We need a tracked bomb disposal robot for police squads, who today too often walk up to a suspect bag themselves. It has an arm with a gripper and goes in by radio, or on a cable where radio is jammed. We expect to sell about 30 a year. It works outdoors in rain, mud and dust, on a 24 V supply, for 4 hours of mixed duty per charge.

It must pass a 650 mm door and be no longer than 1.25 m over the tracks, so that it fits across the van. Mass at most 130 kg. Driving: 4 km/h on the flat, 25° slopes, and never less than 60 mm of clear ground under the belly. At full stretch it should lift 5 kg at a point 1 m ahead of its tracks, and it should take hold of things up to 180 mm wide. The arm also carries the squads' own disruptor, which has a 26 mm barrel and weighs 3 kg. The operator needs an overview camera whose lens can stand 1.1 m above the ground. If power fails, the arm must stay where it is. No single command may be able to fire a shot, none may be fired until somebody has released it at the robot itself, and anybody standing there must be able to stop tracks, arm and firing at once.

Aim for about €45,000 to build, bought parts included. We're a normal special-vehicle firm: machining, sheet work, welding, painting and electrical assembly in house. We have suppliers for castings, forgings, extrusions, mouldings, printing, gears, heat treatment, plating and circuit boards. Squads repair these themselves, so wear parts should come off with hand tools.

**Design reasoning**

**What a call-out asks of the machine**

1. *Load cases.* I budget 100 kg for the robot, of which upper arm, forearm and hand take 5, 4 and 4 kg. The worst wheel case is the robot's whole weight, with a load in the jaws, on one road wheel: about 1,100 N. The worst arm case is horizontal, with 5 kg in the jaws and the 3 kg disruptor on the forearm.

**A hull that fits the door**

2. *Welded aluminium box.* The deck alone is 941 x 376 x 4.76 mm: about 4.5 kg in aluminium, 13 kg in steel. So side plates and deck are 4.76 mm 5052-H32, and the belly is one folded 3.42 mm strip. A screwed box would need sealing along every edge. Here the only long edges to seal are those of deck, nose and floor hatch.

3. *Electronics leave downward.* They sit on a floor hatch, so arm and deck stay on during repairs.

**Tracks that a squad can mend**

4. *Chain with screwed-on shoes.* A moulded rubber belt needs a large mould for 60 tracks a year, which the cost aim won't bear, and one tear scraps it. I use stainless double-pitch chain with 62 shoes a side, each held by two M4 screws.

5. *Sprung wheels.* Rigid wheels would leave the machine standing on a few of them on rubble. Ten trailing arms give each wheel about 17 mm of travel, with 55 N at the droop stop and 510 N at the rubber buffer. The wheels are plain acetal spools, since the shoes already carry rubber.

6. *Pivot pins.* The wheel's middle is 55 mm outside the plate: 1,100 N x 55 mm = 60 N m. On a 28 mm seat with a 16.8 mm hole, about 13 kN keeps the joint shut. The pins are drawn up to 18 kN.

7. *Track drives.* One sprocket turn moves 13 links of 38.1 mm, 495 mm. At 150 rpm that is 4.5 km/h. On 25°, taking 122 kg with load and disruptor and 10 % rolling drag, the tracks need about 615 N. Two drives at 29 N m give 736 N.

**An arm that reaches out and folds flat**

8. *Two links, side by side.* The shoulder is 310 mm behind the front of the tracks, so the arm needs 1,310 mm. Links of 615 and 490 mm and 373 mm to the pads' middle make 1,478 mm. With all links in one plane they would meet when folded. The upper arm therefore runs 90 mm right of centre, the forearm on the centre line, and the hand 93 mm to the right of the forearm.

9. *Tubes.* Both are 69.85 mm 6061-T6 tube. Through the row of screw and dowel holes near the shoulder, the full load gives about 23 MPa, and some 70 MPa at the holes' edges; 6061-T6 stands about 95 MPa in fatigue.

10. *Turret and shoulder gears.* A single-start worm is hard to drive backwards, and a brake on each motor makes sure that the joint holds without power. In the turret a 45-tooth wheel sees 320 MPa at 70 N m. A wheel of that size at the shoulder's 220 N m would see 320 x √(220/70) = 570 MPa, too much for bronze. There a small 34:1 worm drives a 100:1 strain wave gear.

11. *Elbow and wrist.* Their motors lie inside the tubes, whose axes meet the joint axes. A worm needs an offset, so bevel pairs drive the strain wave gears, and brakes hold the joints.

| Axis | Needed, N m | Rated | Peak |
|---|---|---|---|
| Shoulder | 199 | 220 | 330 |
| Elbow | 85 | 110 | 170 |
| Wrist pitch | 24 | 34 | 57 |
| Wrist roll, 5 kg held 150 mm off axis | 7.4 | 10 | 15 |
| Turret, 15° side slope | 56 | 70 | 120 |

At the shoulder, with the arm's own centres of mass estimated, the need is (5 x 1.48 + 3 x 0.89 + 4 x 1.26 + 4 x 0.86 + 5 x 0.35) kg m x 9.81 = 199 N m. The reducers allow 281, 140 and 34 N m on average at shoulder, elbow and wrist. Crossed roller rings take the tilting loads of turret, shoulder, elbow and wrist pitch; the hand rolls in two thin ball bearings. At the shoulder, eight M8 screws carry the torque by friction: 8 x 20 kN x 0.15 x 20 mm = 480 N m.

12. *Standing firm.* With the arm out sideways on level ground, arm and load pull 17 kg m about the track's middle. The other 87 kg hold with 21 kg m. Straight ahead, arm and load pull 18.7 kg m about the front road wheels, so the 87 kg must centre at least 215 mm behind these, which weighing must show.

**Jaws, eyes and the shot**

13. *Parallel jaws.* Simple pivoting jaws meet a wide object at an angle and push it out. Parallelogram links of 120 mm keep the pads flat over a 200 mm opening. An M12 screw closes them and holds without power.

14. *Mast.* A fixed mast would always stand 1.2 m high. Three telescoping tubes lift the lens from about 0.8 m to 1,238 mm.

15. *Firing.* The firing supply runs through the stop button and an arming switch with its own key, turned by someone at the robot. The operator must then arm and fire by two commands; the shot closes a relay and a transistor in series. The on-board controller can give neither command.

16. *Power and cables.* Two 25.6 V, 25 Ah packs give 1,280 Wh, or 320 W over 4 hours. One 6 mm trunk climbs through the hollow turret, shoulder and elbow. Its 12 mm plugs pass every 12.5 mm way, so each length can be changed alone. The firing lines have their own screened cable.

**Making thirty a year**

- Hull sheets, hatches, turret covers: 5052, laser-cut and, where needed, folded. Rails and cross bars: 6061, sawn; their threads are cut after welding, so distortion doesn't move them.
- Housings, arm roots, wrist case, palm: 6061, milled or turned. Castings would need patterns for a few dozen pieces.
- Swing arms, joint hubs, gripper links, fingers: 7075-T6, milled or turned; push links laser-cut.
- Shafts, axles, pivot pins, worms, roll gears: 42CrMo4, turned; the roll gears are then hobbed. Sprocket rings: 450 HB wear plate, laser-cut.
- Wheels: acetal, turned. Jaw nut and pivot bushes: phosphor bronze.
- Shoes: stainless 304, laser-cut and folded. Their 3,720 pads a year do justify a simple mould.
- Camera dome, drum and lid: printed PA12, as their hollow shapes would need costly moulds.
- Bought: motors, reducers, worm wheels, bevel gears, bearings, chain, batteries, radio, cameras. Turret and shoulder use the same type of roller ring, and the elbow and wrist motors sit in the same turned mount.

**Putting it together**

1. Weld the hull, finish its holes, coat it.
2. Fit track drives, swing arms and wheels; close the bare chains, screw on the shoes, tension them.
3. Fit batteries and switches; close deck and nose.
4. Build and grease the turret on the bench, bolt it on, build the shoulder on it.
5. Add elbow, forearm, wrist and hand, plugging the trunk together on the way.
6. Fit lids, covers and mast; plug in the electronics, close the floor, zero the encoders.

**Check against the brief**

- Door, 650 mm: met, 572 mm over the sprocket screws.
- Length, 1.25 m: met, 1.11 m over the tracks. For the van the upper arm must stand upright or lean back, since lowered forwards it puts the elbow ahead of them.
- Mass, 130 kg: to be weighed. The sum of the pieces is nearer 114 kg than my 100 kg budget. That makes the worst wheel case about 1,200 N, which needs about 14 of the pivot pins' 18 kN. Scatter in tightening can use up the rest, so their torque must be set by trial.
- Speed, 4 km/h: met, 4.5. Slope, 25°: met on drive force; grip to be tested.
- Ground clearance, 60 mm: met, about 70 mm with every buffer squeezed.
- 5 kg at 1 m ahead: reach met, 1.17 m; lift not yet shown. If the arm overruns its mass budget by 14 %, as the whole robot seems to, the shoulder needs about 213 of its 220 N m, and both figures are estimates. Arm mass and joint torque must be measured; a shortfall calls for a stronger motor.
- Jaw opening, 180 mm: met, 200. Disruptor: the holder's bore is 26 mm, like the barrel, which leaves no play for sliding it in. The bore must be opened before release to suit the squads' barrels, once measured, and the knobs take up the play; fit and recoil to be tested.
- Lens at 1.1 m: met, 1.24 m.
- Four hours: to be tested.
- Arm holds without power; firing rules: met by layout, to be proved by test.
- Stop by anybody at the robot: missed at the front, as the only button is on the tail. A second, wired in series, must go on the nose.
- Radio or cable: both provided, the cable by a tail socket and modem; range to be tested.
- Rain and mud: to be tested.
- Hand-tool repair: met for shoes, wheels and sprocket rings. Missed for the gripper, whose pads are glued on and whose link pins are pressed in. Before release, both must be made removable with hand tools.
- €45,000: not costed; bought parts and shop hours have yet to be added up. Standard chain, shared joint parts and the absence of casting patterns serve it.

Weak spots still open: the suspension has no dampers; driving trials must show whether it needs them. The idlers have no recoil spring, so the robot must not hit a wall at full speed until their slides are sprung. The arm's joints have no hard stops of their own and rely on their encoders; all but the wrist roll must get them. Beyond about 19° of side slope, slewing the fully loaded arm uses the turret's peak torque. Swung downhill at full stretch with its load, the arm can tip the robot on side slopes of more than a few degrees, so it must be drawn in first. I accept neither: before release the hull needs a tilt sensor, by which the controller keeps reach, slewing and driving within limits worked out for the full load and proved by tipping tests. The model doesn't yet show the changes due before release: it still has the 26 mm holder bore, the glued pads and the pressed-in link pins, and it lacks the tilt sensor, the second stop button, the idler springs and the joints' hard stops.

design.py (build123d, millimetres) builds the pieces and their assembly, and ends with product, the parts list, where each made piece names the folder of its shop programs. Its other words: bodies: what moves as one, the first standing still; joins: how the copies of a body hold; joints: a tree, each at 0 in the pose drawn; stops: copies that meet at the end of a range; loops: pins that close a linkage; couples: gears, screws, belts and cables; springs: their two ends; cables: drawn only; order: each copy with the way it comes from, and how far; show: about six seconds of the product at work; yearly: how many are made in a year; spec: the ratings, loads, sizes and flows of such a product; drives: what moves each axis; tools: tool points with their payload. Part 1 of 5:

FILE: design.py
"""Tracked bomb disposal robot: welded hull on sprung road wheels, five-axis arm with a parallel gripper, camera mast."""

import cmath
import math
from collections import defaultdict
from contextlib import contextmanager

from build123d import *


# ---------------------------------------------------------------- sizes
PLATE, SHEET, THIN, GASKET_T, RUBBER_T = 4.76, 3.42, 1.9, 1.5, 3  # stock thicknesses
PITCH = {3: 0.5, 4: 0.7, 5: 0.8, 6: 1, 8: 1.25, 10: 1.5, 12: 1.75}  # ISO 261
FINE_PITCH = {12: 1.5, 14: 1.5}  # ISO 261
CLEARANCE = {3: 3.4, 4: 4.5, 5: 5.5, 6: 6.6, 8: 9}  # ISO 273
CAP_HEAD = {3: 5.5, 4: 7, 5: 8.5, 6: 10, 8: 13}  # ISO 4762
BEARINGS = {"698": (8, 19, 6), "6001": (12, 28, 8), "6205": (25, 52, 15), "6701": (12, 18, 4),
            "6804": (20, 32, 7), "6807": (35, 47, 7), "6901": (12, 24, 6), "6902": (15, 28, 7), "7001": (12, 28, 8)}
TIGHT, DOWEL_HOLE = 0.01, 5.98  # an M7 seat lies this much under its bearing; the reamer for a pressed 6 m6 pin
SHIM_T, FOAM, FOAM_SQUEEZE = 1.2, 5, 1.6  # shims stop the flat gaskets at 20 % squeeze


def polar(radius, angle):
    return radius * math.cos(math.radians(angle)), radius * math.sin(math.radians(angle))


def bolt_circle(count, diameter, first=0):
    return [polar(diameter / 2, first + 360 * k / count) for k in range(count)]


def corners(length, width, centre=(0, 0)):
    return [(centre[0] + i * length / 2, centre[1] + j * width / 2) for i in (-1, 1) for j in (-1, 1)]


def shifted(points, by):
    return [(u + by[0], v + by[1]) for u, v in points]


CENTRE = [(0, 0)]
SIDES = {"right": -1, "left": 1}

# Hull
HULL_HALF, DECK_Z, RIM_Z, BELLY_Z = 188, 335, 329, 97
INNER_HALF, FLOOR_Z = HULL_HALF - PLATE, BELLY_Z + SHEET
TAIL_X, DECK_FRONT_X, HATCH_X, HATCH_Z = -556, 385, 422, 323
STERN = [(TAIL_X, 150), (-450, BELLY_Z)]
BOW_X, BOW_ANGLE = 355, 33
FRONT_EYE, REAR_EYE = (439, 305), (-565, 304)
RAIL_W, RAIL_H, FRONT_BAR_W = 19.05, 15.875, 38.1
RAIL_FROM, RAIL_TO = TAIL_X + SHEET + RAIL_W, DECK_FRONT_X - FRONT_BAR_W
AXLE_RAIL_FROM, AXLE_RAIL_TO, AXLE_RAIL_H = -270, 360, 28.575
TURRET_BAR_W, TURRET_BAR_H = 31.75, 25.4
DECK_SCREW_Y, DECK_SCREW_X, CLEAT_SCREW_X = 175, (-440, -320, -200, -80, 270), (35, 150)
REAR_BAR_X, FRONT_BAR_SCREW_X, END_SCREW_Y = TAIL_X + SHEET + RAIL_W / 2, 358, (-170, -65, 65, 170)
DECK_SCREWS = [(x, s * DECK_SCREW_Y) for x in DECK_SCREW_X for s in (-1, 1)] + [(x, y) for x in (REAR_BAR_X, FRONT_BAR_SCREW_X) for y in END_SCREW_Y]
CLEAT_SCREWS = [(x, s * DECK_SCREW_Y) for x in CLEAT_SCREW_X for s in (-1, 1)]
LATCH_X, LATCH_Y, LATCH_REACH, LATCH_SCREWS = 374, (-125, 0, 125), 25, [(0, -13), (0, 13)]
KEEPER, KEEPER_L, KEEPER_LIP, TONGUE_X = 6.35, 16, (3, 3.8), 366  # the lip's reach and the room under it
HOOD_SCREWS, HOOD_SLOT_PITCH = [(y, 290) for y in (-150, -50, 50, 150)], 40
PANEL_HOLE = 22.3  # IEC 60947-5-1 mounting hole
NOSE_FITTINGS = [("Drive camera", (0, 185)), ("Lamp", (-90, 185)), ("Lamp", (90, 185)), ("Speaker", (0, 245))]
TAIL_FITTINGS = [("Stop button", (-70, 292)), ("Key switch", (0, 292)), ("Panel socket", (70, 292)), ("Drive camera", (0, 245)), ("Lamp", (45, 245)),
                 ("Arming switch", (-70, 245))]

# Running gear; "out" is measured outward from the side plate
TRACK_OUT, TRACK_W, LINKS = 55, 78, 62
LINK_PITCH, CHAIN_H, CHAIN_ROLLER, CHAIN_INSIDE, CHAIN_PIN = 38.1, 16, 12.07, 11.68, (5.72, 22.7)  # ISO 1275, 212B
SHOE_L, PAD_H, HORN_Y, HORN_W, HORN_H = 36, 10, 16.5, 7, 15
SHOE_SCREWS, TAB_NUT_H = [(0, -16), (0, 16)], 5.5  # into the chain's attachment tabs
PAD_KEYS, PAD_KEY = [(0, -30), (0, 30)], (18, 9)  # slots in the shoe that the pad's rubber fills
ROAD_R, IDLER_R, ROLLER_R, WHEEL_FROM, WHEEL_TO = 63, 57, 37, 18, 92
ROAD_SPACING, ROAD_Z = 148, PAD_H + THIN + ROAD_R
ROAD_X = [ROAD_SPACING * k for k in range(-2, 3)]
IDLER_Z, ROLLER_X, SPROCKET_X, SPROCKET_TEETH, SPROCKET_T = 204, (-184, 121), -482, 26, 9.53
SPROCKET_R = LINK_PITCH / 2 / math.sin(2 * math.pi / SPROCKET_TEETH)  # a roller in every second gap
TOP_RUN_Z = IDLER_Z + math.hypot(IDLER_R - CHAIN_H / 2, LINK_PITCH / 2)
SPROCKET_Z, ROLLER_Z = TOP_RUN_Z - SPROCKET_R, TOP_RUN_Z + CHAIN_H / 2 - ROLLER_R
SPROCKET_SCREWS, SPROCKET_WINDOWS, CARTRIDGE_SCREWS = bolt_circle(8, 116), bolt_circle(6, 66), bolt_circle(6, 82)
ARM_TRAIL, PIVOT_Z, ARM_T, ARM_OUT, ARM_SWING, ARM_HALF, ARM_EYE_D = 50, 120, 12, 14, 17, 18, 42  # the buffer's give adds 3 degrees to the swing
PIVOTS = [(x + ARM_TRAIL, PIVOT_Z) for x in ROAD_X]
PIVOT_D, PIVOT_SHANK, PIVOT_THREAD, PIVOT_THREAD_Z = 28, 16, 14, (-23.5, -7.3)
PIVOT_BUSH_D, PIVOT_BUSH_L, PIVOT_FLANGE_T, SEAT_WASHER_T, PIVOT_PLAY = 32, 5, 1, 0.91, 0.1
PIVOT_TOP, PIVOT_SOCKET = WHEEL_FROM - 0.6, (12, 8)  # the socket's width across flats, and its depth
SPRING_BACK, SPRING_OUT, SPRING_Z, SPRING_L, SPRING_D, SPRING_WIRE = 8, ARM_OUT - ARM_T / 2, 88, 64, 15, 2.7
SPRING_COILS, SPRING_FREE_L, BRACKET_T = 12, 66, 6  # 24 N/mm: 55 N at the wheel on the droop stop, 510 N at the buffer
ARM_KNEES, STOP_D, STOP_ALONG = {1: (-49, SPRING_Z - PIVOT_Z), -1: (-43, -60)}, 15, 26  # where the arm's upper and lower edge end
BUFFER_D, ARM_TOE, DROOP_ALONG, STOP_SPIGOT = 22, (40, 0), 19, (13, 2.5)  # the toe meets the droop stop
AXLES = {"Stub axle": ("6001", 10, 19, 5), "Idler axle": ("6902", 12, 22, 6)}  # bearing, thread, hexagon, end screw
AXLE_FROM, AXLE_TO, AXLE_SLIP, WHEEL_BORE, RING_FLOAT = WHEEL_FROM + 2, WHEEL_TO - 2, 0.02, 22, 0.3
WIDE_WASHER_T = {5: 1.2, 6: 1.6}  # ISO 7093
SPROCKET_KEYWAY = (50, 86, 8, 15.8)  # from, to, width, depth from the axis: DIN 6885, 8 x 7
GUIDE_X, GUIDE_L, SLIDE_CLAMP_X, SLIDE_L, SLIDE_T, JACK_OUT = 256, 114, 380, 172, 12.5, 6

# Electrics
BATTERY, BATTERY_X, BATTERY_Y, BATTERY_Z = (260, 125, 140), 215, 66, 122
STRAP_X, STRAP_SCREWS, FLARE = 280, [(0, -142), (0, 142)], polar(12, 30)
GATE_X, GATE_Z, GATE_KNOBS = BATTERY_X + BATTERY[0] / 2 + RUBBER_T - 0.6, 180, [(-140, 0), (140, 0)]
TRAY_X, TRAY_SIZE, TRAY_MOUNTS, MOUNT_H = -95, (290, 280), corners(266, 240), 25
FLOOR_OPENING, FLOOR_HATCH, FLOOR_HATCH_Z = (298, 288), (342, 332), BELLY_Z - SHIM_T
FLOOR_SCREWS = [(x, y) for x in (-135, -45, 45, 135) for y in (-155, 155)] + [(x, y) for x in (-160, 160) for y in (-100, 0, 100)]
TRAY_Z = FLOOR_HATCH_Z + MOUNT_H
MAIN_BOARD, MAIN_BOARD_AT, MAIN_BOARD_HOLES = (140, 90), (-47, -90), corners(130, 80)
CARD, CARD_AT, CARD_HOLES, BOARD_T, BOARD_CORNER, BOARD_LIFT = (84, 60), (70, -105), corners(76, 52), 1.6, 4, 5
MAIN_PLUGS = {**{name: (x, 40) for name, x in {"key": -42, "stop": -28, "rear camera": -14, "rear lamp": 0, "tracks": 11, "radio": 28, "coil": 42, "arming key": 53.5}.items()},
              **{name: (65, 15 * k - 22.5) for k, name in enumerate(("right lamp", "front camera", "speaker", "left lamp"))},
              **{name: (-65, 23 * k - 23) for k, name in enumerate(("mast", "tether", "video"))},
              "modem": (-49, 30), "supply": (-36, -38), "drives": (-8, -38), "arm": (24.5, -38), "firing": (48, -38)}
CARD_PLUGS = {"in": (-18, 23), "out": (18, 23), "motor 1": (-20, -23), "motor 2": (20, -23), "encoder 1": (-38, 14), "encoder 2": (38, 14), "aux": (38, -12)}
TRAY_UNITS = {  # place, screw holes, size
    "Track driver": ((-50, 68), corners(128, 110), (116, 130, 28)),
    "Video encoder": ((-55, -20), [(-44, 0), (44, 0)], (76, 36, 26)),
    "Radio": ((72, 95), corners(84, 50), (72, 66, 30)),
    "Contactor": ((70, -35), [(-34, 0), (34, 0)], (54, 50, 60)),
    "Main fuse": ((70, 25), [(-34, 0), (34, 0)], (56, 30, 30)),
    "Tether modem": ((128, -4), [(0, -52), (0, 52)], (28, 92, 56)),
}
UNIT_SCREWS = [p for at, holes, _ in TRAY_UNITS.values() for p in shifted(holes, at)]
FITTING_DEPTHS = {"Stop button": 30, "Key switch": 30, "Arming switch": 30, "Panel socket": 20, "Drive camera": 24, "Lamp": 20, "Speaker": 18}
MOTOR_LENGTHS = {"turret": 190, "shoulder": 135, "elbow": 165, "wrist": 140, "roll": 108, "grip": 82}
TRUNK_D, FIRING_D, ENCODER_LEAD_D, ROUND_PLUG_D, PLUG_WAY = 6, 4, 3, 12, 12.5  # every way in the arm passes the round plugs
COUPLERS, COUPLER_L, COUPLER_H, COUPLER_SCREWS = {"trunk": (-150, -6), "firing": (-150, -45)}, 64, 9, [(-20, 10), (20, 10)]

# Turret
TURRET_X, TURRET_TOP_Z, TURNTABLE_Z, TURRET_WORM_Z = 135, 443, 454, 390
COVER_TOP = [(261, 0), (227, 118), (-28, 118), (-45, 0)]
COVER_SPREAD = (32, 42, 41)  # how far the front, side and rear facets stand out at the deck
TURRET_FEET = corners(124, 180)
RING_INNER_SCREWS, RING_OUTER_SCREWS = bolt_circle(8, 65), bolt_circle(8, 105, 32.5)  # crossed roller ring RU85: inner ring tapped M5, outer counterbored
RING_W, RING_COUNTERBORE, FACE_SEAL_D, FACE_SEAL_W = 15, 5.4, 80, 5.5  # RU85 and its axial seal 80 x 100 x 5.5
TURRET_RING_Z, TURRET_HUB_Z, TURRET_FACE, TURNTABLE_D = 420, 445, 72, 150
TURRET_SEAL_Z = TURRET_RING_Z + RING_W
TURNTABLE_RIM_SCREWS = [polar(67, 180 + a) for a in (-102, -78, -40, 0, 40, 78, 102)]
TURRET_FLOOR_Z, TURRET_GROMMETS = 331, {"Motor grommet": polar(42, 150), "Encoder grommet": polar(42, 270)}
WORM_CAP_SCREWS, GREASE_PLUGS, GREASE_PLUG_D = [(0, -21), (0, 21)], {"fill and level": (15, 394), "drain": (15, 349)}, 12
WORMS = {"turret": (2, 45, 20.5, 18), "shoulder": (1, 34, 14, 12)}  # module, wheel teeth, worm pitch diameter, half thread length
WORM_WHEELS = {"turret": (16, 22, 38, 6, 21.8, 2), "shoulder": (9, 12, 20, 3, 11.7, 1)}  # rim width, hub width, bore, keyway width, its reach, keyways
BACKLASH = 0.15
CAN_D, CAN_WALL, CAN_THREAD, CAN_LENGTH = 73.025, 3, 68, {"turret": 229, "shoulder": 177}
CAN_BORE = round(CAN_D - 2 * CAN_WALL)
CAN_PITCH, CAN_MOUTH, CAN_THREAD_L, CAN_RELIEF, MOTOR_OFFSET, CAN_LEAD_HOLE = 1, (68.2, 3.5), 14, (68.6, 18), 12, (0, 16)
FLANGE_SCREWS = [(-27, -5), (27, -5), (-15, 22), (15, 22)]
CAN_MOTOR_SCREWS = bolt_circle(4, 36, 45)
ENCODERS = {"Turret": (46, 80, 36), "Shoulder": (14, 46, 19), "Elbow": (14, 46, 19), "Wrist": (4, 33, 12.5)}  # bore, outside, screw radius

# Arm
SHOULDER_X, SHOULDER_R, SHOULDER_BACK, SHOULDER_RIGHT, SHOULDER_LEFT = 220, 68, -125, -51, 57
SHOULDER_Z, SHOULDER_LAND = TURNTABLE_Z + SHOULDER_R, (-103, 28)  # where the sloping top runs out level
SHOULDER_WORM_Y, SHOULDER_CAN_TURN = 26, 30
WORM_NOSE_D = BEARINGS["698"][0] - 0.02  # the shoulder worm's nose slides into its blind bearing
TURNTABLE_SCREWS = [(-25, -38), (-25, 46), (40, -38), (40, 46)]
SPLINE_SCREWS = bolt_circle(8, 100, 10)  # strain wave gear, size 32
ROOT_FIXINGS = {  # thread, screws, dowel size, dowels: the flexspline bosses of sizes 32 and 25
    "shoulder": (8, bolt_circle(8, 40, 22.5), 5, bolt_circle(4, 44, 45)),
    "elbow": (6, bolt_circle(8, 30, 22.5), 4, bolt_circle(4, 34, 45)),
}
DOWEL_PLAY = 0.1  # a stepped dowel's thin end in the flexspline's H7 hole
CASE_TAIL, CASE_TAIL_R, CASE_T, CASE_OUT = (-275, -45), 23, 7.94, 87
CASE_SCREWS, LEAD_POCKET = [(-66, -42), (-104, -56), (-60, 36), (-116, 19)], (-87, 6)
CASE_RIM_SCREWS = {1: (10, 75, 140, 205, 265), -1: (10, 205, 265)}  # along the upper and the lower edge
UPPER_L, FORE_L, UPPER_Y, WRIST_Y = 615, 490, -90, -93
UPPER_ANGLE, FORE_ANGLE, HAND_ANGLE = 44.5, -36, 137
TUBE_D, TUBE_BORE, ROOT_END, ROOT_SHOULDER = 69.85, 63.5, -38, 75
TUBE_SEAT, SPIGOT_D, ROOT_DOWELS, NECK_DOWELS = (64, 48), 63.95, 88, -24  # the tubes' ends are honed, and dowelled above and below
ROOT_RINGS = [(88, 45), (106, 0)]  # rings of four radial screws: place along the tube, first angle
ELBOW_NECK, ELBOW_FLAT, WRIST_NECK = -54, -51.5, -40  # where the necks begin and the tubes end, before the joint axes
PLUG_RING, NECK_RING, PLUG_FRONT, PLUG_L, PLUG_WALL = (-8, 45), (-32, 45), 2, 18, 4  # from the neck
TUBE_MOTOR_D, TUBE_MOTOR_SCREWS, LOOM_WAY, ENCODER_WAY = 32, bolt_circle(4, 26, 45), (-22.5, 0), (21, 0)
MOTOR_SOCKETS = {"in": (0, 7), "out": (0, -7), "encoder": (10, 0)}
DRUM_R, DRUM_RIGHT, DRUM_LEFT, LID_T, LID_SCREWS = 63, -126, -46, 6, bolt_circle(6, 112, 30)
ELBOW_RING, ELBOW_RING_Y, ELBOW_CLAMP_SCREWS = (80, 96, 8), -60, bolt_circle(8, 73)  # slim crossed roller ring
ELBOW_BOSS_Y, CARRIER_Y, GUARD_Y, GUARD_TOP_Y = -42, -79, -85, -112
ELBOW_SPLINE_SCREWS, CARRIER_EARS, CARRIER_EAR_R = bolt_circle(8, 75, 22.5), (-120, -60, 0, 60, 120), 53.5  # strain wave gear, size 25
CARRIER_SCREWS, ELBOW_KEYS = [polar(CARRIER_EAR_R, a) for a in CARRIER_EARS], {-72.5: 10, -100: 8}  # each key's place and length
OUTPUT_FLAT, BEVEL_HUB, BEVEL_SHIM_T = (4, 21), (6, 14.5), 1.5  # from and to: the flat on a tube motor's shaft, the elbow wheel's hub behind its apex
CARRIER_NOSE_Y, BEVEL_CLIP_Y = UPPER_Y - BEVEL_HUB[0] + BEVEL_SHIM_T, UPPER_Y - BEVEL_HUB[1]
BEVELS = {"elbow": (1, 15, 60, 8), "wrist": (1, 15, 45, 7)}  # module, pinion teeth, wheel teeth, face width; they drive the wave generators
TERMINAL_FLAT, TERMINAL_TOP, TERMINAL_SCREWS, TERMINAL_X = 31, 46, [(-29, 0), (33, 0)], 8
TERMINAL_POSTS = corners(24, 16, (TERMINAL_X, 0))
TERMINAL_ROOF, TERMINAL_STUD_L, TERMINAL_LEAD, TAG_T, TAG_L, TAG_BARREL = 5, 12, (TERMINAL_X, 8), 0.8, 9.5, 2.8
WRIST_CAP_SCREWS = bolt_circle(2, 54, 20)
WRIST_GEAR_Y, WRIST_OUTPUT_Y, WRIST_KEY_Y = -13, -43, (-20.3, 9.3)
WRIST_GEAR_SCREWS, WRIST_FLANGE_SCREWS = bolt_circle(8, 64, 22.5), bolt_circle(8, 34, 22.5)  # flat strain wave unit, size 20
CLAMP_X, CLAMP_T, CLAMP_FLAT = (240, 316), 16, 43
HOLDER_SCREWS, HOLDER_Y, KNOB_X = [(x, z) for x in CLAMP_X for z in (-20, 20)], 68, (256, 300)
SIGHT_X, SIGHT_Y, SIGHT_Z, SIGHT_STUD_Z, NUT_M6_H = 270, 24, 68, 60.5, 5.2
SIGHT_SCREWS, SIGHT_GLAND = [(x, SIGHT_Y) for x in CLAMP_X], (-62, 12)  # the gland's end, and its width across flats
OUTLET_X, OUTLET_Z, OUTLET_SCREWS = 352, 37, [(-17, 0), (17, 0)]

# Wrist case and gripper, measured along the gripper from the wrist axis
WRIST_W, WRIST_H, WRIST_CHAMFER, WRIST_BACK, NOSE_FROM, NOSE_TO = 100, 116, 22, -40, 138, 160
WRIST_SCREWS = [(0, 52), (0, -52), (43.5, 32), (43.5, -32), (-44, 0)]
WRIST_GLAND_X, HAND_CAMERA_X, HAND_CAMERA_Y, HAND_CAMERA_SCREWS = (30, 62), 104, -48, [(-10, 0), (10, 0)]
CLIP_SCREW, CLIP_REACH, CLIP_T = (52, 0), 10, 1.2  # the clip that holds the wrist's cable
ROLL_TEETH, ROLL_MESH, ROLL_PLATE_X, SLIP_PLATE_X, SLIP_RING_L = (18, 54), 230, 120, 40, 19  # module 1
ROLL_MOTOR_AT = polar(sum(ROLL_TEETH) / 2, ROLL_MESH)
SMALL_MOTOR_SCREWS, SLIP_RING_SCREWS = bolt_circle(3, 19, ROLL_MESH), bolt_circle(3, 34, 50)
ROLL_GEAR_X, ROLL_GEAR_W, ROLL_MOTOR_WALL, ROLL_SPIGOT, RING_RELIEF = 133, 8, 2.2, (8, 3), 15.5
PINION_SHOULDER = NOSE_FROM - ROLL_GEAR_X  # from the roll pinion's middle to each of its bearings
PINION_HALF, PINION_SEAT = PINION_SHOULDER + BEARINGS["6701"][2], BEARINGS["6701"][1] - TIGHT
PINION_HUBS = [(13.8, PINION_SHOULDER), (BEARINGS["6701"][0] - 0.02, PINION_HALF)]
ROLL_FEET, ROLL_POSTS, ROLL_READER_SCREWS = [polar(39, 135), polar(39, 315)], [polar(33, 110), polar(33, 340)], [polar(29, 27), polar(29, 63)]
PALM_X, PALM_SCREWS, PALM_HALF = 168, bolt_circle(4, 43, 45), 9.7
PALM_PLATE_SCREWS = [(x, s * z) for x, z in ((187, 33), (197, 44)) for s in (-1, 1)]
OUTER_PIVOT, INNER_PIVOT, JAW_LINK_L, JAW_SHUT, JAW_OPENING = (205, 80), (222, 56), 120, -22, 200
LINK_W, LINK_T, FORK_W, BLADE_T = 14, 19, 9.8, 9.53
PUSH_AT, PUSH_L, NUT_PIN_Z, FINGER_TIP, FINGER_PAD_L, FINGER_PAD_W = 50, 70, 15, 400, 54, 20
FINGER_VEE = (32, 6)  # width and depth of the cross groove that seats a pipe

# Mast and antenna
MAST_AT, MAST_SCREWS, MAST_SOCKET_AT, ANTENNA_AT, ANTENNA_BASE_H, ANTENNA_TOP = (-500, -134), corners(44, 44), (-513, -80), (-520, 152), 68, 757
MAST_TUBES = {"Lower": (41.275, 2, 341, 612), "Middle": (31.75, 1.5, 380, 663), "Upper": (25.4, 1.5, 420, 688)}  # outside, wall, from, to
MAST_COLLARS = {"Lower": (60, 586, 627, "Middle"), "Middle": (55, 638, 677, "Upper")}  # outside, from, to, the tube that it grips
GUIDE_RING_L, COLLAR_SCREW_DROP = 20, 7
MAST_DRAIN_D, MAST_GUTTER_H = 6, 2
HEAD_D, HEAD_Z, HEAD_TOP, DOME_R, TILT_Z, GROMMET_Z = 114, 694, 741, 53, 803, 720
HEAD_SCREWS, PAN_CASE_SCREWS, PAN_SCREWS = bolt_circle(4, 105, 45), bolt_circle(3, 47), bolt_circle(3, 20)
TILT_SCREWS, TILT_EARS, ZOOM_SCREWS = [(-6, 0), (6, 0)], [(0, -25), (0, 25)], [(-14, 0), (20, 0)]
TILT_DRUM_R, BEZEL_D, NIGHT_LAMPS, NIGHT_LAMP_D = 49, 38, [(-8, 33), (8, 33)], 10
NIGHT_LAMP_X, NIGHT_LAMP_L, NIGHT_LEAD_X = 20, 8.5, 12
DRUM_LID_X, DRUM_LEAD_X, HEAD_DRAIN = -37, -32, (40, 0)
LEAD_GROOVE_W, LEAD_GROOVE_X, LEAD_GROOVE_Z, LEAD_GROOVE_R = 6, (-40, 28), (-24, 4), 3

# ---------------------------------------------------------------- features
AXES = {"x": Vector(1, 0, 0), "y": Vector(0, 1, 0), "z": Vector(0, 0, 1)}
CUT = Mode.SUBTRACT


def way(side):
    """The unit vector of "+x", "-y" and so on."""
    return AXES[side[-1]] * (-1 if side[0] == "-" else 1)


def across(axis, level=0):
    """The sketch plane square to an axis; its coordinates are the other two, in the order x, y, z."""
    return {"x": Plane.YZ.offset(level), "y": Plane.XZ.offset(-level), "z": Plane.XY.offset(level)}[axis[-1]]


def seats(side, level, points=CENTRE):
    """Places on a face that looks toward side, each with its z pointing out of the face."""
    plane = across(side, level)
    return [Plane(plane.from_local_coords(p), plane.x_dir, way(side)).location for p in points]


def radial_seats(ring, start=0, y=0, radius=TUBE_D / 2):
    """Four places round a tube that lies along x."""
    along, first = ring
    return [Plane((start + along, y + u, v), (1, 0, 0), (0, u, v)).location for u, v in bolt_circle(4, 2 * radius, first)]


def dowel_seats(along, y=0):
    """The places on top of and under such a tube."""
    return radial_seats((along, 90), y=y)[::2]


def outline(*points):
    """A face through corners (u, v) or (u, v, radius)."""
    spots, runs = [Vector(p[0], p[1]) for p in points], []
    for k, p in enumerate(points):
        here = spots[k]
        if len(p) < 3 or not p[2]:
            runs.append([here])
            continue
        back, on = (spots[k - 1] - here).normalized(), (spots[(k + 1) % len(spots)] - here).normalized()
        half = math.acos(back.dot(on)) / 2
        leg = p[2] / math.tan(half)
        runs.append([here + back * leg, here + (back + on).normalized() * (p[2] / math.sin(half) - p[2]), here + on * leg])
    edges = []
    for run, following in zip(runs, runs[1:] + runs[:1]):
        if len(run) == 3:
            edges.append(Edge.make_three_point_arc(*run))
        if (run[-1] - following[0]).length > 1e-6:
            edges.append(Edge.make_line(run[-1], following[0]))
    face = Face(Wire(edges))
    return face if face.normal_at().Z > 0 else outline(*points[::-1])


def pad(axis, length, mode=Mode.ADD):
    """Extrudes the pending sketch along an axis."""
    extrude(amount=length, dir=way(axis), mode=mode)


def block(x, y, z, mode=Mode.ADD):
    """A box between limits."""
    add(Solid.make_box(x[1] - x[0], y[1] - y[0], z[1] - z[0], Plane((x[0], y[0], z[0]))), mode=mode)


def spun(points):
    """A solid of revolution about z through (radius, z)."""
    return Solid.revolve(Plane.XZ * outline(*points), 360, Axis.Z)


def turned(axis, start, outside, inside=(), at=(0, 0), edge=0.4, mode=Mode.ADD):
    """A stepped round body. outside and inside list (diameter, where it ends) from start on; outer corners get a lead-in chamfer."""
    def stairs(rows):
        return [complex(d / 2, z) for (d, end), begin in zip(rows, [start] + [r[1] for r in rows]) for z in (begin, end)]

    rim, points = stairs(outside) + stairs(inside or [(0, outside[-1][1])])[::-1], []
    for before, here, after in zip(rim[-1:] + rim, rim, rim[1:] + rim[:1]):
        back, on = before - here, after - here
        size = min(edge, 0.45 * abs(back), 0.45 * abs(on))
        if here.real > 0 and size >= 0.3 and (on / -back).imag > 0:
            points += [here + back / abs(back) * size, here + on / abs(on) * size]
        else:
            points.append(here)
    add(seats(axis, 0, [at])[0] * spun([(p.real, p.imag) for p in points]), mode=mode)


def sink(places, profile):
    """Cuts a hole of this (radius, z) profile at each place."""
    tool = spun([(0, profile[0][1]), *profile, (0, profile[-1][1])])
    add([place * tool for place in places], mode=CUT)


def drilled(places, d, depth):
    sink(places, [(d / 2, 0), (d / 2, -depth)])


def bored(places, d, depth, lead=0.5):
    """A seat with a lead-in chamfer."""
    sink(places, [(d / 2 + lead, 0), (d / 2, -lead), (d / 2, -depth)])


def cleared(places, m, depth):
    drilled(places, CLEARANCE[m], depth)


def tapped(places, m, depth):
    """A blind thread, with the tap drill's run-out under it."""
    core = round(m - PITCH[m] + 0.01, 1) / 2
    sink(places, [(m / 2, 0), (m / 2, -depth), (core, -depth), (core, -depth - 2 * PITCH[m])])


def reamed(places, d, depth):
    """A blind dowel hole, drilled deeper than the reamer goes."""
    core = round(d - 0.2, 1) / 2
    sink(places, [(d / 2, 0), (d / 2, -depth), (core, -depth), (core, -depth - 1.5)])


def counterbored(places, m, head_depth, depth):
    head, shank = CAP_HEAD[m] / 2 + 0.25, CLEARANCE[m] / 2
    sink(places, [(head, 0), (head, -head_depth), (shank, -head_depth), (shank, -depth)])


def countersunk(places, m, depth):
    """For ISO 10642 heads."""
    head, shank = 1.12 * m, CLEARANCE[m] / 2
    sink(places, [(head, 0), (shank, shank - head), (shank, -depth)])


def key_seat(place, width, length, depth):
    """DIN 6885 A; the place lies on the shaft's surface with its x along the shaft."""
    with BuildSketch(Plane(place)) as slot:
        SlotOverall(length, width)
    extrude(slot.sketch, amount=-depth, mode=CUT)


def keyway(start, end, width, reach, keys=1):
    """In a hub about z, on +x; a second lies opposite."""
    block((reach * (1 - keys), reach), (-width / 2, width / 2), (start, end), CUT)


def hex_flats(start, flats, height):
    """Mills a collar about z to a hexagon for a socket."""
    with BuildSketch(across("z", start)) as waste:
        Circle(flats)
        RegularPolygon(flats / 2, 6, major_radius=False, mode=CUT)
    extrude(waste.sketch, amount=height, mode=CUT)


def flank(module, teeth, thinning):
    """One side of a 20 degree involute tooth, from root to tip, as (radius, angle from the tooth's middle)."""
    pitch, pressure = module * teeth / 2, math.radians(20)
    base, root = pitch * math.cos(pressure), pitch - 1.25 * module

    def angle(r):
        roll = math.acos(min(1, base / r))
        return (math.pi * module / 2 - thinning) / (2 * pitch) + math.tan(pressure) - pressure - math.tan(roll) + roll

    low = max(base, root)
    return [(r, angle(r)) for r in [root] * (root < base) + [low + (pitch + module - low) * k / 4 for k in range(5)]]


def gear_face(module, teeth):
    """An involute gear's outline, with a tooth on +x."""
    side, edges, step = flank(module, teeth, BACKLASH), [], 2 * math.pi / teeth
    for k in range(teeth):
        up, down, following = ([Vector(r * math.cos(n * step + s * a), r * math.sin(n * step + s * a)) for r, a in side] for n, s in ((k, -1), (k, 1), (k + 1, -1)))
        edges += [Edge.make_three_point_arc(*f[-5::2]) for f in (up, down)] + [Edge.make_line(up[-1], down[-1]), Edge.make_line(down[0], following[0])]
        edges += [Edge.make_line(*f[:2]) for f in (up, down) if len(side) > 5]
    return Face(Wire(edges))


def bevel_teeth(module, teeth, mate, width):
    """The toothed cone of a straight bevel gear about z, its apex at the origin and a tooth on +x."""
    cone = math.atan2(teeth, mate)
    distance, virtual = module * math.hypot(teeth, mate) / 2, teeth / math.cos(cone)
    heel, outward, toe = Vector(module * teeth / 2, 0, module * mate / 2), Vector(math.cos(cone), 0, -math.sin(cone)), 1 - width / distance
    side = flank(module, virtual, BACKLASH)
    side = [(side[0][0] - 0.25 * module, side[0][1]), *side[1:]]
    rim = [heel + outward * (r * math.cos(a) - module * virtual / 2) + Vector(0, s * r * math.sin(a), 0) for s in (-1, 1) for r, a in side[::-s]]
    root = heel - outward * 1.25 * module
    front, back = root * (toe - 0.01), root * 1.01
    add(spun([(0, front.Z), (front.X, front.Z), (back.X, back.Z), (back.X - 1, back.Z + 1.5 * module), (0, back.Z + 1.5 * module)]))
    tooth = Solid.make_loft([Wire.make_polygon([p * f for p in rim]) for f in (toe, 1)], ruled=True)
    add([tooth.rotate(Axis.Z, 360 * k / teeth) for k in range(teeth)])


def folded(points, t):
    """The section of a sheet folded along this line; the metal lies on its left, with an inside radius of 1.5 t."""
    line = [complex(*p) for p in points]
    runs = [(b - a) / abs(b - a) for a, b in zip(line, line[1:])]
    near, far = [], []
    for here, before, after in zip(line, runs[:1] + runs, runs + runs[-1:]):
        turn = cmath.phase(after / before)
        other = here + 1j * before * cmath.rect(t / math.cos(turn / 2), turn / 2)
        radii = (0, 0) if abs(turn) < 1e-6 else (2.5 * t, 1.5 * t) if turn > 0 else (1.5 * t, 2.5 * t)
        near.append((here.real, here.imag, radii[0]))
        far.append((other.real, other.imag, radii[1]))
    return outline(*near, *far[::-1])


# ---------------------------------------------------------------- places worked out from the sizes
def bow(x, lift=0):
    """A point on the hull's front slope, or lift above it."""
    slope = math.radians(BOW_ANGLE)
    return x, BELLY_Z + (x - BOW_X) * math.tan(slope) + lift / math.cos(slope)


def chain_pins(idler_x):
    """The track's pins, one pitch apart round the wheels, as x + iz."""
    low, flat, path = ROAD_Z - ROAD_R + CHAIN_H / 2, (round(ROAD_X[-1] / LINK_PITCH) + 0.5) * LINK_PITCH, []
    wheels = [(complex(flat, low), 0), (complex(idler_x, IDLER_Z), TOP_RUN_Z - IDLER_Z), (complex(SPROCKET_X, SPROCKET_Z), SPROCKET_R), (complex(-flat, low), 0)]
    for k in range(1, 1440):
        out = cmath.rect(1, math.radians(k / 4 - 90))
        path.append(max((c + r * out for c, r in wheels), key=lambda q: (q / out).real))
    path, pins = iter(path * 2), [complex(LINK_PITCH / 2, low)]
    behind, ahead = pins[0], next(path)
    for _ in range(LINKS):
        while abs(ahead - pins[-1]) < LINK_PITCH:
            behind, ahead = ahead, next(path)
        run = (ahead - behind) / abs(ahead - behind)
        last = (pins[-1] - behind) / run
        behind += run * (last.real + math.sqrt(LINK_PITCH ** 2 - last.imag ** 2))
        pins.append(behind)
    return pins


def taut_idler(slack=430, tight=480):
    """Where the jack screw sets the idler so that the chain closes."""
    for _ in range(18):
        middle = (slack + tight) / 2
        slack, tight = (middle, tight) if chain_pins(middle)[-1].real > LINK_PITCH / 2 else (slack, middle)
    return slack


def worm_set(joint):
    """Lead angle in radians, lead and centre distance."""
    module, teeth, d, _ = WORMS[joint]
    angle = math.asin(module / d)
    return angle, math.pi * module / math.cos(angle), (d + module * teeth / math.cos(angle)) / 2


def worm_gap(joint, z):
    """The gap that the worm's thread sweeps in its wheel, z off the middle plane, with the worm on +x."""
    module, _, d, _ = WORMS[joint]
    _, lead, centres = worm_set(joint)
    pitch, hob = centres - d / 2, d / 2 + 1.25 * module
    root, top = centres - math.sqrt(hob ** 2 - z ** 2) + 0.02, pitch + 1.7 * module

    def swept(r, side):
        for k in range(-150, 151):
            spot = cmath.rect(r, k / 300)
            radius, round_worm = cmath.polar(complex(centres - spot.real, z))
            if radius <= hob:
                face = lead * round_worm / math.tau + side * (lead / 4 + BACKLASH / 2 - (radius - d / 2) * math.tan(math.radians(20)))
                yield side * (k / 300 - (spot.imag - face) / pitch)

    radii = [root + (top - root) * k / 4 for k in range(5)]
    low, high = ([Vector(*polar(r, side * math.degrees(max(swept(r, side)))), z) for r in radii] for side in (-1, 1))
    flanks = [Edge.make_spline(points, parameters=list(range(5))) for points in (low, high[::-1])]
    return Wire([flanks[0], Edge.make_line(low[-1], high[-1]), flanks[1], Edge.make_line(high[0], low[0])])


def push_pin(angle):
    """Where a push link meets its inner link, and how far along the nut then stands."""
    x, z = shifted([polar(PUSH_AT, angle)], INNER_PIVOT)[0]
    return (x, z), x - math.sqrt(PUSH_L ** 2 - (z - NUT_PIN_Z) ** 2)


def case_edge(side):
    """The outward normal of the teardrop's upper (1) or lower (-1) straight edge, as x + iz."""
    tail = complex(*CASE_TAIL)
    return tail / abs(tail) * cmath.rect(1, -side * math.acos((SHOULDER_R - CASE_TAIL_R) / abs(tail)))


def arm_edge(side, to=None):
    """The outward normal of a swing arm's upper (1) or lower (-1) edge, or of one that runs to another point, as x + iz."""
    knee = complex(*(to or ARM_KNEES[side]))
    return knee / abs(knee) * cmath.rect(1, -side * math.acos(ARM_HALF / abs(knee)))


def case_rim_seats(inset=0):
    spots = [(case_edge(s) * complex(SHOULDER_R - inset, s * run), case_edge(s)) for s, runs in CASE_RIM_SCREWS.items() for run in runs]
    return [Plane((p.real, SHOULDER_LEFT + 4.5, p.imag), (0, 1, 0), (n.real, 0, n.imag)).location for p, n in spots]


STOP_AT = arm_edge(1) * complex(ARM_HALF + BUFFER_D / 2, STOP_ALONG) * cmath.rect(1, -math.radians(ARM_SWING))
DROOP_AT = arm_edge(-1, ARM_TOE) * complex(ARM_HALF + STOP_D / 2, -DROOP_ALONG)
IDLER_X = taut_idler()
PINS = chain_pins(IDLER_X)[:LINKS]
LINK_PLACES = [Pos((a + b).real / 2, 0, (a + b).imag / 2) * Rot(0, -math.degrees(cmath.phase(b - a)), 0) for a, b in zip(PINS, PINS[1:] + PINS[:1])]
TURRET_WORM_AT, SHOULDER_WORM_AT = (worm_set("turret")[2], TURRET_WORM_Z), (SHOULDER_WORM_Y, -worm_set("shoulder")[2])
TURRET_FLANGE = Plane((-TURRET_FACE, *TURRET_WORM_AT), (0, 0, -1), (-1, 0, 0)).location * Pos(0, MOTOR_OFFSET)
SHOULDER_FLANGE = Plane((SHOULDER_BACK, *SHOULDER_WORM_AT), (0, -1, 0), (-1, 0, 0)).location * Rot(0, 0, -SHOULDER_CAN_TURN) * Pos(0, MOTOR_OFFSET)
JAW_OPEN = math.degrees(math.asin(math.sin(math.radians(JAW_SHUT)) + JAW_OPENING / 2 / JAW_LINK_L))
PUSH_PIN, NUT_X = push_pin(JAW_SHUT)
NUT_TRAVEL = push_pin(JAW_OPEN)[1] - NUT_X
GRIP_TURN = round(360 * NUT_TRAVEL / PITCH[12])
JAW_SCREW_END = round(NUT_X + NUT_TRAVEL + 10.5, 1)
GEARS = {  # module, teeth, width, bore, keyway width, keyway depth from the axis
    "roll_gear": (1, ROLL_TEETH[1], ROLL_GEAR_W, 35, 4, 19.5),
    "roll_pinion": (1, ROLL_TEETH[0], ROLL_GEAR_W, 6, 2, 4),
}
FINGER_PIVOTS = shifted([OUTER_PIVOT, INNER_PIVOT], polar(JAW_LINK_L, JAW_SHUT))


# ---------------------------------------------------------------- hull
def make_side_plate():
    with BuildPart() as part:
        with BuildSketch():
            add(outline((TAIL_X, RIM_Z), (TAIL_X, 322), (-581, 322, 14), (-581, 286, 14), (TAIL_X, 286, 6), (*STERN[0], 8), (*STERN[1], 8), (*bow(BOW_X), 8),
                        (*bow(498), 40), (498, 240, 30), (458, 284, 10), (458, HATCH_Z, 18), (DECK_FRONT_X, HATCH_Z), (DECK_FRONT_X, RIM_Z)))
            with Locations(REAR_EYE):
                SlotOverall(24, 17, rotation=90, mode=CUT)
        pad("z", PLATE)
        drilled(seats("+z", PLATE, [FRONT_EYE]), 24, PLATE)
        drilled(seats("+z", PLATE, [(SPROCKET_X, SPROCKET_Z)]), 66.4, PLATE)
        drilled(seats("+z", PLATE, [(x, ROLLER_Z) for x in ROLLER_X]), 18.3, PLATE)
        cleared(seats("+z", PLATE, shifted(CARTRIDGE_SCREWS, (SPROCKET_X, SPROCKET_Z)) + [(SLIDE_CLAMP_X, IDLER_Z)]), 6, PLATE)
        drilled(seats("+z", PLATE, PIVOTS), PIVOT_SHANK, PLATE)  # reamed in line with the axle rail's threads
        drilled(seats("+z", PLATE, [p for at in (STOP_AT, DROOP_AT) for p in shifted(PIVOTS, (at.real, at.imag))]), STOP_SPIGOT[0] + 0.2, PLATE)
    return part.part


def make_belly():
    """Rear wall, floor and bow lip in one folded strip."""
    with BuildPart() as part:
        with BuildSketch(across("y", -INNER_HALF)):
            add(folded([(TAIL_X, RIM_Z), *STERN, bow(BOW_X), bow(DECK_FRONT_X)], SHEET))
        pad("y", 2 * INNER_HALF)
        drilled(seats("-x", TAIL_X, [at for _, at in TAIL_FITTINGS]), PANEL_HOLE, SHEET)
        with BuildSketch(across("z", BELLY_Z)):
            with Locations((TRAY_X, 0)):
                RectangleRounded(*FLOOR_OPENING, 10)
        pad("z", SHEET, CUT)
        drilled(seats("-z", BELLY_Z, shifted(FLOOR_SCREWS, (TRAY_X, 0))), 6.4, SHEET)  # clinch nuts M5
    return part.part


def make_floor_hatch():
    """The electronics come out downward on it, with deck and arm in place."""
    with BuildPart() as part:
        with BuildSketch():
            RectangleRounded(*FLOOR_HATCH, 20)
        pad("-z", SHEET)
        cleared(seats("+z", 0, FLOOR_SCREWS + TRAY_MOUNTS), 5, SHEET)
    return part.part


def make_floor_gasket():
    with BuildPart() as part:
        with BuildSketch():
            RectangleRounded(*FLOOR_HATCH, 20)
            RectangleRounded(*FLOOR_OPENING, 10, mode=CUT)
        pad("z", GASKET_T)
        drilled(seats("+z", GASKET_T, FLOOR_SCREWS), 12.4, GASKET_T)
    return part.part


def make_axle_rail():
    with BuildPart() as part:
        block((AXLE_RAIL_FROM, AXLE_RAIL_TO), (-RAIL_W / 2, RAIL_W / 2), (-AXLE_RAIL_H / 2, AXLE_RAIL_H / 2))
        drilled(seats("+y", RAIL_W / 2, [(x, 0) for x, _ in PIVOTS]), PIVOT_THREAD, RAIL_W)  # M14 x 1.5
    return part.part


def make_deck_rail():
    """Turned over for the other side."""
    with BuildPart() as part:
        block((RAIL_FROM, RAIL_TO), (-RAIL_W / 2, RAIL_W / 2), (-RAIL_H / 2, RAIL_H / 2))
        drilled(seats("+z", RAIL_H / 2, [(x, DECK_SCREW_Y - INNER_HALF + RAIL_W / 2) for x in DECK_SCREW_X + CLEAT_SCREW_X]), 5, RAIL_H)  # M5
    return part.part


def make_rear_bar():
    with BuildPart() as part:
        Box(RAIL_W, 2 * INNER_HALF, RAIL_H)
        drilled(seats("+z", RAIL_H / 2, [(0, y) for y in END_SCREW_Y]), 5, RAIL_H)  # M5
    return part.part


def make_front_bar():
    middle = RAIL_TO + FRONT_BAR_W / 2
    with BuildPart() as part:
        Box(FRONT_BAR_W, 2 * INNER_HALF, RAIL_H)
        drilled(seats("+z", RAIL_H / 2, [(FRONT_BAR_SCREW_X - middle, y) for y in END_SCREW_Y]), 5, RAIL_H)  # M5
        drilled(seats("+z", RAIL_H / 2, [p for y in LATCH_Y for p in shifted(LATCH_SCREWS, (LATCH_X - middle, y))]), 4, RAIL_H)  # M4
    return part.part


def make_turret_bar():
    with BuildPart() as part:
        Box(TURRET_BAR_W, 2 * (INNER_HALF - RAIL_W), TURRET_BAR_H)
        drilled(seats("+z", TURRET_BAR_H / 2, [(0, y) for _, y in TURRET_FEET[:2]]), 8, TURRET_BAR_H)  # M8
    return part.part

def make_deck():
    with BuildPart() as part:
        with BuildSketch():
            add(outline((TAIL_X, -HULL_HALF, 2), (DECK_FRONT_X, -HULL_HALF, 2), (DECK_FRONT_X, HULL_HALF, 2), (TAIL_X, HULL_HALF, 2)))
            with Locations([(DECK_FRONT_X, y) for y in LATCH_Y]):
                RectangleRounded(50, 42, 3, mode=CUT)
        pad("-z", PLATE)
        countersunk(seats("+z", 0, DECK_SCREWS), 5, PLATE)
        cleared(seats("+z", 0, CLEAT_SCREWS), 5, PLATE)
        cleared(seats("+z", 0, shifted(TURRET_FEET, (TURRET_X, 0))), 8, PLATE)
        drilled(seats("+z", 0, [(TURRET_X, 0)]), 116, PLATE)
        drilled(seats("+z", 0, shifted(MAST_SCREWS, MAST_AT)), 8.75, PLATE)  # clinch nuts M6
        drilled(seats("+z", 0, [MAST_SOCKET_AT]), PANEL_HOLE, PLATE)
        drilled(seats("+z", 0, [ANTENNA_AT]), 16.3, PLATE)  # N bulkhead socket
    return part.part


def make_deck_gasket():
    with BuildPart() as part:
        block((TAIL_X, RAIL_TO + 14), (-HULL_HALF, HULL_HALF), (0, GASKET_T))
        block((RAIL_FROM, RAIL_TO), (RAIL_W - INNER_HALF - 0.5, INNER_HALF - RAIL_W + 0.5), (0, GASKET_T), CUT)
        for y in END_SCREW_Y:
            turned("z", 0, [(21, GASKET_T)], at=(FRONT_BAR_SCREW_X, y), edge=0)
        drilled(seats("+z", GASKET_T, DECK_SCREWS + CLEAT_SCREWS), 12.4, GASKET_T)
    return part.part


def hatch_section():
    return folded([bow(TONGUE_X, SHEET), bow(HATCH_X, SHEET), (HATCH_X, HATCH_Z), (DECK_FRONT_X, HATCH_Z)], SHEET)


def make_nose_hatch():
    """Its lower edge tucks in behind the belly's lip."""
    with BuildPart() as part:
        with BuildSketch(across("y", 0.5 - INNER_HALF)):
            add(hatch_section())
        pad("y", 2 * INNER_HALF - 1)
        drilled(seats("+x", HATCH_X, [at for _, at in NOSE_FITTINGS]), PANEL_HOLE, SHEET)
        cleared(seats("+x", HATCH_X, HOOD_SCREWS), 4, SHEET)
    return part.part


def make_keeper():
    """Two under the nose hatch stand against the belly's lip."""
    with BuildPart() as part:
        Box(KEEPER, KEEPER_L, KEEPER)
    return part.part


def make_latch_keeper():
    """A hook on the nose hatch; the latch's bar draws in under its lip."""
    reach, room = KEEPER_LIP
    with BuildPart() as part:
        with BuildSketch(across("y", -KEEPER_L / 2)):
            add(outline((-12, 0), (0, 0), (0, room, 1.7), (reach, room), (reach, KEEPER), (-12, KEEPER, 2)))
        pad("y", KEEPER_L)
    return part.part


def make_hatch_seal():
    """A closed loop of foam inside the nose hatch's rim, drawn into the side plates, front bar and lip that it presses on."""
    half, top, sunk = INNER_HALF + FOAM_SQUEEZE, DECK_FRONT_X - FOAM_SQUEEZE, SHEET - FOAM_SQUEEZE
    with BuildPart() as part:
        with BuildSketch(across("y", -half)):
            add(hatch_section())
            offset(amount=FOAM)
            add(outline(bow(BOW_X, sunk), bow(TONGUE_X, sunk), bow(TONGUE_X, 1.5 * SHEET), (*bow(HATCH_X - 2, 1.5 * SHEET), 7), (HATCH_X - 2, HATCH_Z - 2, 7),
                        (DECK_FRONT_X, HATCH_Z - 2), (DECK_FRONT_X, HATCH_Z - SHEET), (top, HATCH_Z - SHEET), (top, 300), (BOW_X, 300)), mode=Mode.INTERSECT)
            add(hatch_section(), mode=CUT)
        pad("y", 2 * half)
        block((TONGUE_X + 1, HATCH_X), (FOAM - half, half - FOAM), (BELLY_Z, 300), CUT)
        block((top + FOAM, HATCH_X), (FOAM - half, half - FOAM), (300, HATCH_Z), CUT)
    return part.part


def make_nose_hood():
    brow, chin = Vector(478, 0, 266), Vector(490, 0, 208)
    with BuildPart() as part:
        with BuildSketch(across("y", 2 - INNER_HALF)):
            add(folded([(chin.X, chin.Z), (brow.X, brow.Z), (HATCH_X, HATCH_Z), (HATCH_X, 278)], THIN))
        pad("y", 2 * INNER_HALF - 4)
        with BuildSketch(Plane(brow + (chin - brow) * 0.45, (0, 1, 0), (chin - brow).cross(AXES["y"]))):
            with GridLocations(HOOD_SLOT_PITCH, 0, 4, 1):
                SlotOverall(36, 14, rotation=90)
        extrude(amount=THIN + 1, both=True, mode=CUT)
        drilled(seats("-x", HATCH_X, HOOD_SCREWS), 5.4, THIN)  # clinch nuts M4
    return part.part


def make_battery_tray():
    """Its front edge is bent down as a ramp for the packs."""
    with BuildPart() as part:
        with BuildSketch(across("x", -153)):
            add(folded([(158, FLOOR_Z), (158, BATTERY_Z), (-158, BATTERY_Z), (-158, FLOOR_Z)], THIN))
        pad("x", 288)
        block((120, 135), (-131, 131), (BATTERY_Z - THIN, BATTERY_Z), CUT)
        with BuildSketch(across("y", -128)):
            add(folded([(127 + FLARE[0], BATTERY_Z - FLARE[1]), (127, BATTERY_Z), (115, BATTERY_Z)], THIN))
        pad("y", 256)
        drilled(seats("+z", BATTERY_Z, shifted(STRAP_SCREWS, (STRAP_X - BATTERY_X, 0))), 5.4, THIN)  # clinch nuts M4
        drilled(seats("+z", BATTERY_Z, corners(120, 2 * BATTERY_Y)), 80, THIN)
        drilled(seats("+z", BATTERY_Z, [(x, 0) for x in (-90, 0, 90)]), 5, THIN)  # the guide is plug welded from below
    return part.part


def make_battery_strap():
    """A hoop that the packs slide under, its mouth flared on three sides."""
    half, top = BATTERY_Y + BATTERY[1] / 2 + 1, BATTERY[2] + 1
    with BuildPart() as part:
        with BuildSketch(across("x", -20)):
            add(folded([(-152, 0), (-half, 0), (-half, top), (half, top), (half, 0), (152, 0)], THIN))
        pad("x", 40)
        with BuildSketch(across("y", 14 - half)):
            add(folded([(10, top), (26, top), (26 + FLARE[0], top + FLARE[1])], THIN))
        pad("y", 2 * half - 28)
        with BuildSketch(across("z", 20)):
            for s in (-1, 1):
                add(folded([(10, s * half), (26, s * half), (26 + FLARE[0], s * (half + FLARE[1]))][::s], THIN))
        pad("z", top - 40)
        cleared(seats("+z", THIN, STRAP_SCREWS), 4, THIN)
    return part.part


def make_battery_guide():
    """The packs slide in on either side of it."""
    with BuildPart() as part:
        Box(220, KEEPER, KEEPER)
    return part.part


def make_battery_post():
    """Two stop the packs at the back, and two take the gate's knobs."""
    with BuildPart() as part:
        block((-RAIL_W / 2, RAIL_W / 2), (-RAIL_H / 2, RAIL_H / 2), (BATTERY_Z, GATE_Z + 12))
        drilled(seats("+x", RAIL_W / 2, [(0, GATE_Z)]), 6, RAIL_W)  # M6
    return part.part


def make_battery_gate():
    """Comes off by hand through the nose."""
    with BuildPart() as part:
        with BuildSketch():
            RectangleRounded(304, 40, 8)
        pad("z", PLATE)
        drilled(seats("+z", PLATE, GATE_KNOBS), 8, PLATE)
    return part.part


def make_gate_pad():
    with BuildPart() as part:
        block((-122, 122), (-20, 20), (0, RUBBER_T))
    return part.part


def make_electronics_tray():
    with BuildPart() as part:
        with BuildSketch():
            RectangleRounded(*TRAY_SIZE, 10)
        pad("z", SHEET)
        cleared(seats("+z", SHEET, TRAY_MOUNTS), 5, SHEET)
        drilled(seats("+z", SHEET, UNIT_SCREWS), 5.4, SHEET)  # clinch nuts M4
        drilled(seats("+z", SHEET, shifted(MAIN_BOARD_HOLES, MAIN_BOARD_AT) + shifted(CARD_HOLES, CARD_AT)), 3, SHEET)  # M3
    return part.part


def make_board(size, holes):
    with BuildPart() as part:
        with BuildSketch():
            RectangleRounded(*size, BOARD_CORNER)
        pad("z", BOARD_T)
        drilled(seats("+z", BOARD_T, holes), 3.2, BOARD_T)
    return part.part


def make_main_board():
    return make_board(MAIN_BOARD, MAIN_BOARD_HOLES)


def make_driver_card():
    return make_board(CARD, CARD_HOLES)


# ---------------------------------------------------------------- running gear
def make_spring_bracket():
    """A fork welded to the side plate; the spring bears under it, round a guide screw whose lock nut lies in the fork."""
    with BuildPart() as part:
        with BuildSketch():
            add(outline((-13, 0), (13, 0), (13, 16), (9, 16), (9, BRACKET_T, 3.5), (-9, BRACKET_T, 3.5), (-9, 16), (-13, 16)))
        pad("z", 2 * SPRING_OUT)
        drilled(seats("+y", BRACKET_T, [(0, SPRING_OUT)]), 5, BRACKET_T)  # M5
    return part.part


def make_bump_stop():
    """Two for each swing arm: one carries the buffer, the other ends the droop.

    The spigot locates it in the side plate and is plug welded from inside, so that no bead stands outside.
    """
    spigot, length = STOP_SPIGOT
    with BuildPart() as part:
        turned("z", -length, [(spigot, 0), (STOP_D, ARM_OUT)], edge=0.3)
    return part.part


def make_swing_arm():
    """Pivot at the origin; a screw head on its flat locates the spring, and its toe meets the droop stop."""
    axle, seat, peg = (-ARM_TRAIL, ROAD_Z - PIVOT_Z), SPRING_Z - PIVOT_Z, -ARM_TRAIL - SPRING_BACK
    upper, lower, toe = (ARM_HALF * normal for normal in (arm_edge(1), arm_edge(-1), arm_edge(-1, ARM_TOE)))
    with BuildPart() as part:
        with BuildSketch(across("z", -ARM_T / 2)) as plan:
            add(outline((0, 0), (upper.real, upper.imag), (*ARM_KNEES[1], 3), (-67, seat, 1), (-67, ARM_KNEES[-1][1], 13), (*ARM_KNEES[-1], 13), (lower.real, lower.imag)))
            add(outline((0, 0), (toe.real, -toe.imag), (*ARM_TOE, 6), (toe.real, toe.imag)))
            Circle(ARM_EYE_D / 2)
            fillet([v for v in plan.vertices() if abs(math.hypot(v.X, v.Y) - ARM_EYE_D / 2) < 0.01], 7)
        pad("z", ARM_T)
        tapped(seats("+y", seat, [(peg, 0)]), 5, 7.5)
        bored(seats("+z", ARM_T / 2) + seats("-z", -ARM_T / 2), PIVOT_BUSH_D, ARM_T)
        drilled(seats("+z", ARM_T / 2, [axle]), 10, ARM_T)  # M10
    return part.part


def make_pivot_pin():
    """M14 x 1.5, drawn up to 18 kN on the seat washer; its shank fits the side plate, and its head is the arm's outer thrust face."""
    (tip, neck), (flats, depth) = PIVOT_THREAD_Z, PIVOT_SOCKET
    head = SEAT_WASHER_T + ARM_T + 2 * PIVOT_FLANGE_T + PIVOT_PLAY
    with BuildPart() as part:
        turned("z", tip, [(PIVOT_THREAD, neck), (PIVOT_THREAD - 2, neck + 3), (PIVOT_SHANK - 0.04, SEAT_WASHER_T), (PIVOT_D - 0.08, head), (ARM_EYE_D, PIVOT_TOP)], edge=0.3)
        drilled(seats("+z", PIVOT_TOP), flats, depth + 4)  # with room for the broach's chips
        hex_socket(PIVOT_TOP, flats, depth)
    return part.part


def make_seat_washer():
    """Spreads a pivot pin's shoulder over the side plate, and is the arm's inner thrust face."""
    with BuildPart() as part:
        turned("z", 0, [(ARM_EYE_D, SEAT_WASHER_T)], [(PIVOT_SHANK + 0.8, SEAT_WASHER_T)], edge=0)
    return part.part


def make_pivot_bush():
    """One from each side of a swing arm: their flanges take the wheel's overhang, and the gap between them is packed with grease."""
    with BuildPart() as part:
        turned("z", -PIVOT_BUSH_L, [(PIVOT_BUSH_D + 0.05, 0), (ARM_EYE_D, PIVOT_FLANGE_T)], [(PIVOT_D, PIVOT_FLANGE_T)], edge=0.3)
    return part.part


def make_axle(name):
    """The inner rings stand still under the load, so they slide on; it ends short of the outer one, and the end screw clamps both through the spacer."""
    code, m, flats, end_screw = AXLES[name]
    collar, d, end = AXLE_FROM - 1, BEARINGS[code][0], AXLE_TO - 0.5
    with BuildPart() as part:
        turned("z", ARM_OUT - ARM_T, [(m, ARM_OUT - 2), (round(0.78 * m, 1), ARM_OUT), (flats + 3, collar), (d + 4, AXLE_FROM), (d - AXLE_SLIP, end)])
        hex_flats(ARM_OUT, flats, collar - ARM_OUT)
        tapped(seats("+z", end), end_screw, 13)
    return part.part


def make_stub_axle():
    return make_axle("Stub axle")


def make_idler_axle():
    return make_axle("Idler axle")


def make_spacer(axle):
    """Between a wheel's inner rings; its collar keeps it in line while the wheel is slid on."""
    d, _, width = BEARINGS[AXLES[axle][0]]
    start, end = AXLE_FROM + width, AXLE_TO - width
    with BuildPart() as part:
        turned("z", start, [(d + 3.5, start + 2), (WHEEL_BORE - 0.6, start + 7), (d + 3.5, end)], [(d + 0.5, end)], edge=0.3)
    return part.part


def make_wheel_spacer():
    return make_spacer("Stub axle")


def make_idler_spacer():
    return make_spacer("Idler axle")


def make_wheel(radius, dish=0, pockets=(), axle="Stub axle", wrapped=False):
    """A spool: its rims run on the shoes, and chain and horns pass between them. Only where the track wraps it does its middle carry the chain."""
    _, seat_d, width = BEARINGS[AXLES[axle][0]]
    d, waist, tight, rim = 2 * radius, min(44, 2 * radius - 38), seat_d - 0.08, HORN_Y + HORN_W / 2 + 1
    middle = [(waist, TRACK_OUT - 10), (d - 2 * CHAIN_H, TRACK_OUT + 10)] if wrapped else []
    mouth = [(tight, AXLE_TO), (dish, WHEEL_TO)] if dish else [(tight, WHEEL_TO)]
    with BuildPart() as part:
        turned("z", WHEEL_FROM, [(d, TRACK_OUT - rim), *middle, (waist, TRACK_OUT + rim), (d, WHEEL_TO)],
               [(tight, AXLE_FROM + width), (WHEEL_BORE, AXLE_TO - width - RING_FLOAT), *mouth], edge=0.8)
        if pockets:  # the inner rim is lightened from the hull's side
            drilled(seats("-z", WHEEL_FROM, pockets), 22, 13)
    return part.part


def make_road_wheel():
    return make_wheel(ROAD_R, pockets=bolt_circle(8, 76))


def make_idler():
    return make_wheel(IDLER_R, dish=76, axle="Idler axle", wrapped=True)


def make_upper_roller():
    return make_wheel(ROLLER_R, dish=42)


def make_roller_boss():
    with BuildPart() as part:
        turned("z", -PLATE, [(18, 0), (32, ARM_OUT)])
        drilled(seats("+z", ARM_OUT), 10, ARM_OUT + PLATE)  # M10
    return part.part


def make_idler_guide():
    with BuildPart() as part:
        block((0, GUIDE_L), (-24, 24), (0, SLIDE_T + 4))
        with BuildSketch():
            add(outline((12, -16.3, 4), (GUIDE_L, -16.3), (GUIDE_L, 16.3), (12, 16.3, 4)))
        pad("z", SLIDE_T + 0.5, CUT)
        drilled(seats("-x", 0, [(0, JACK_OUT)]), 6, 12)  # M6 jack screw
    return part.part
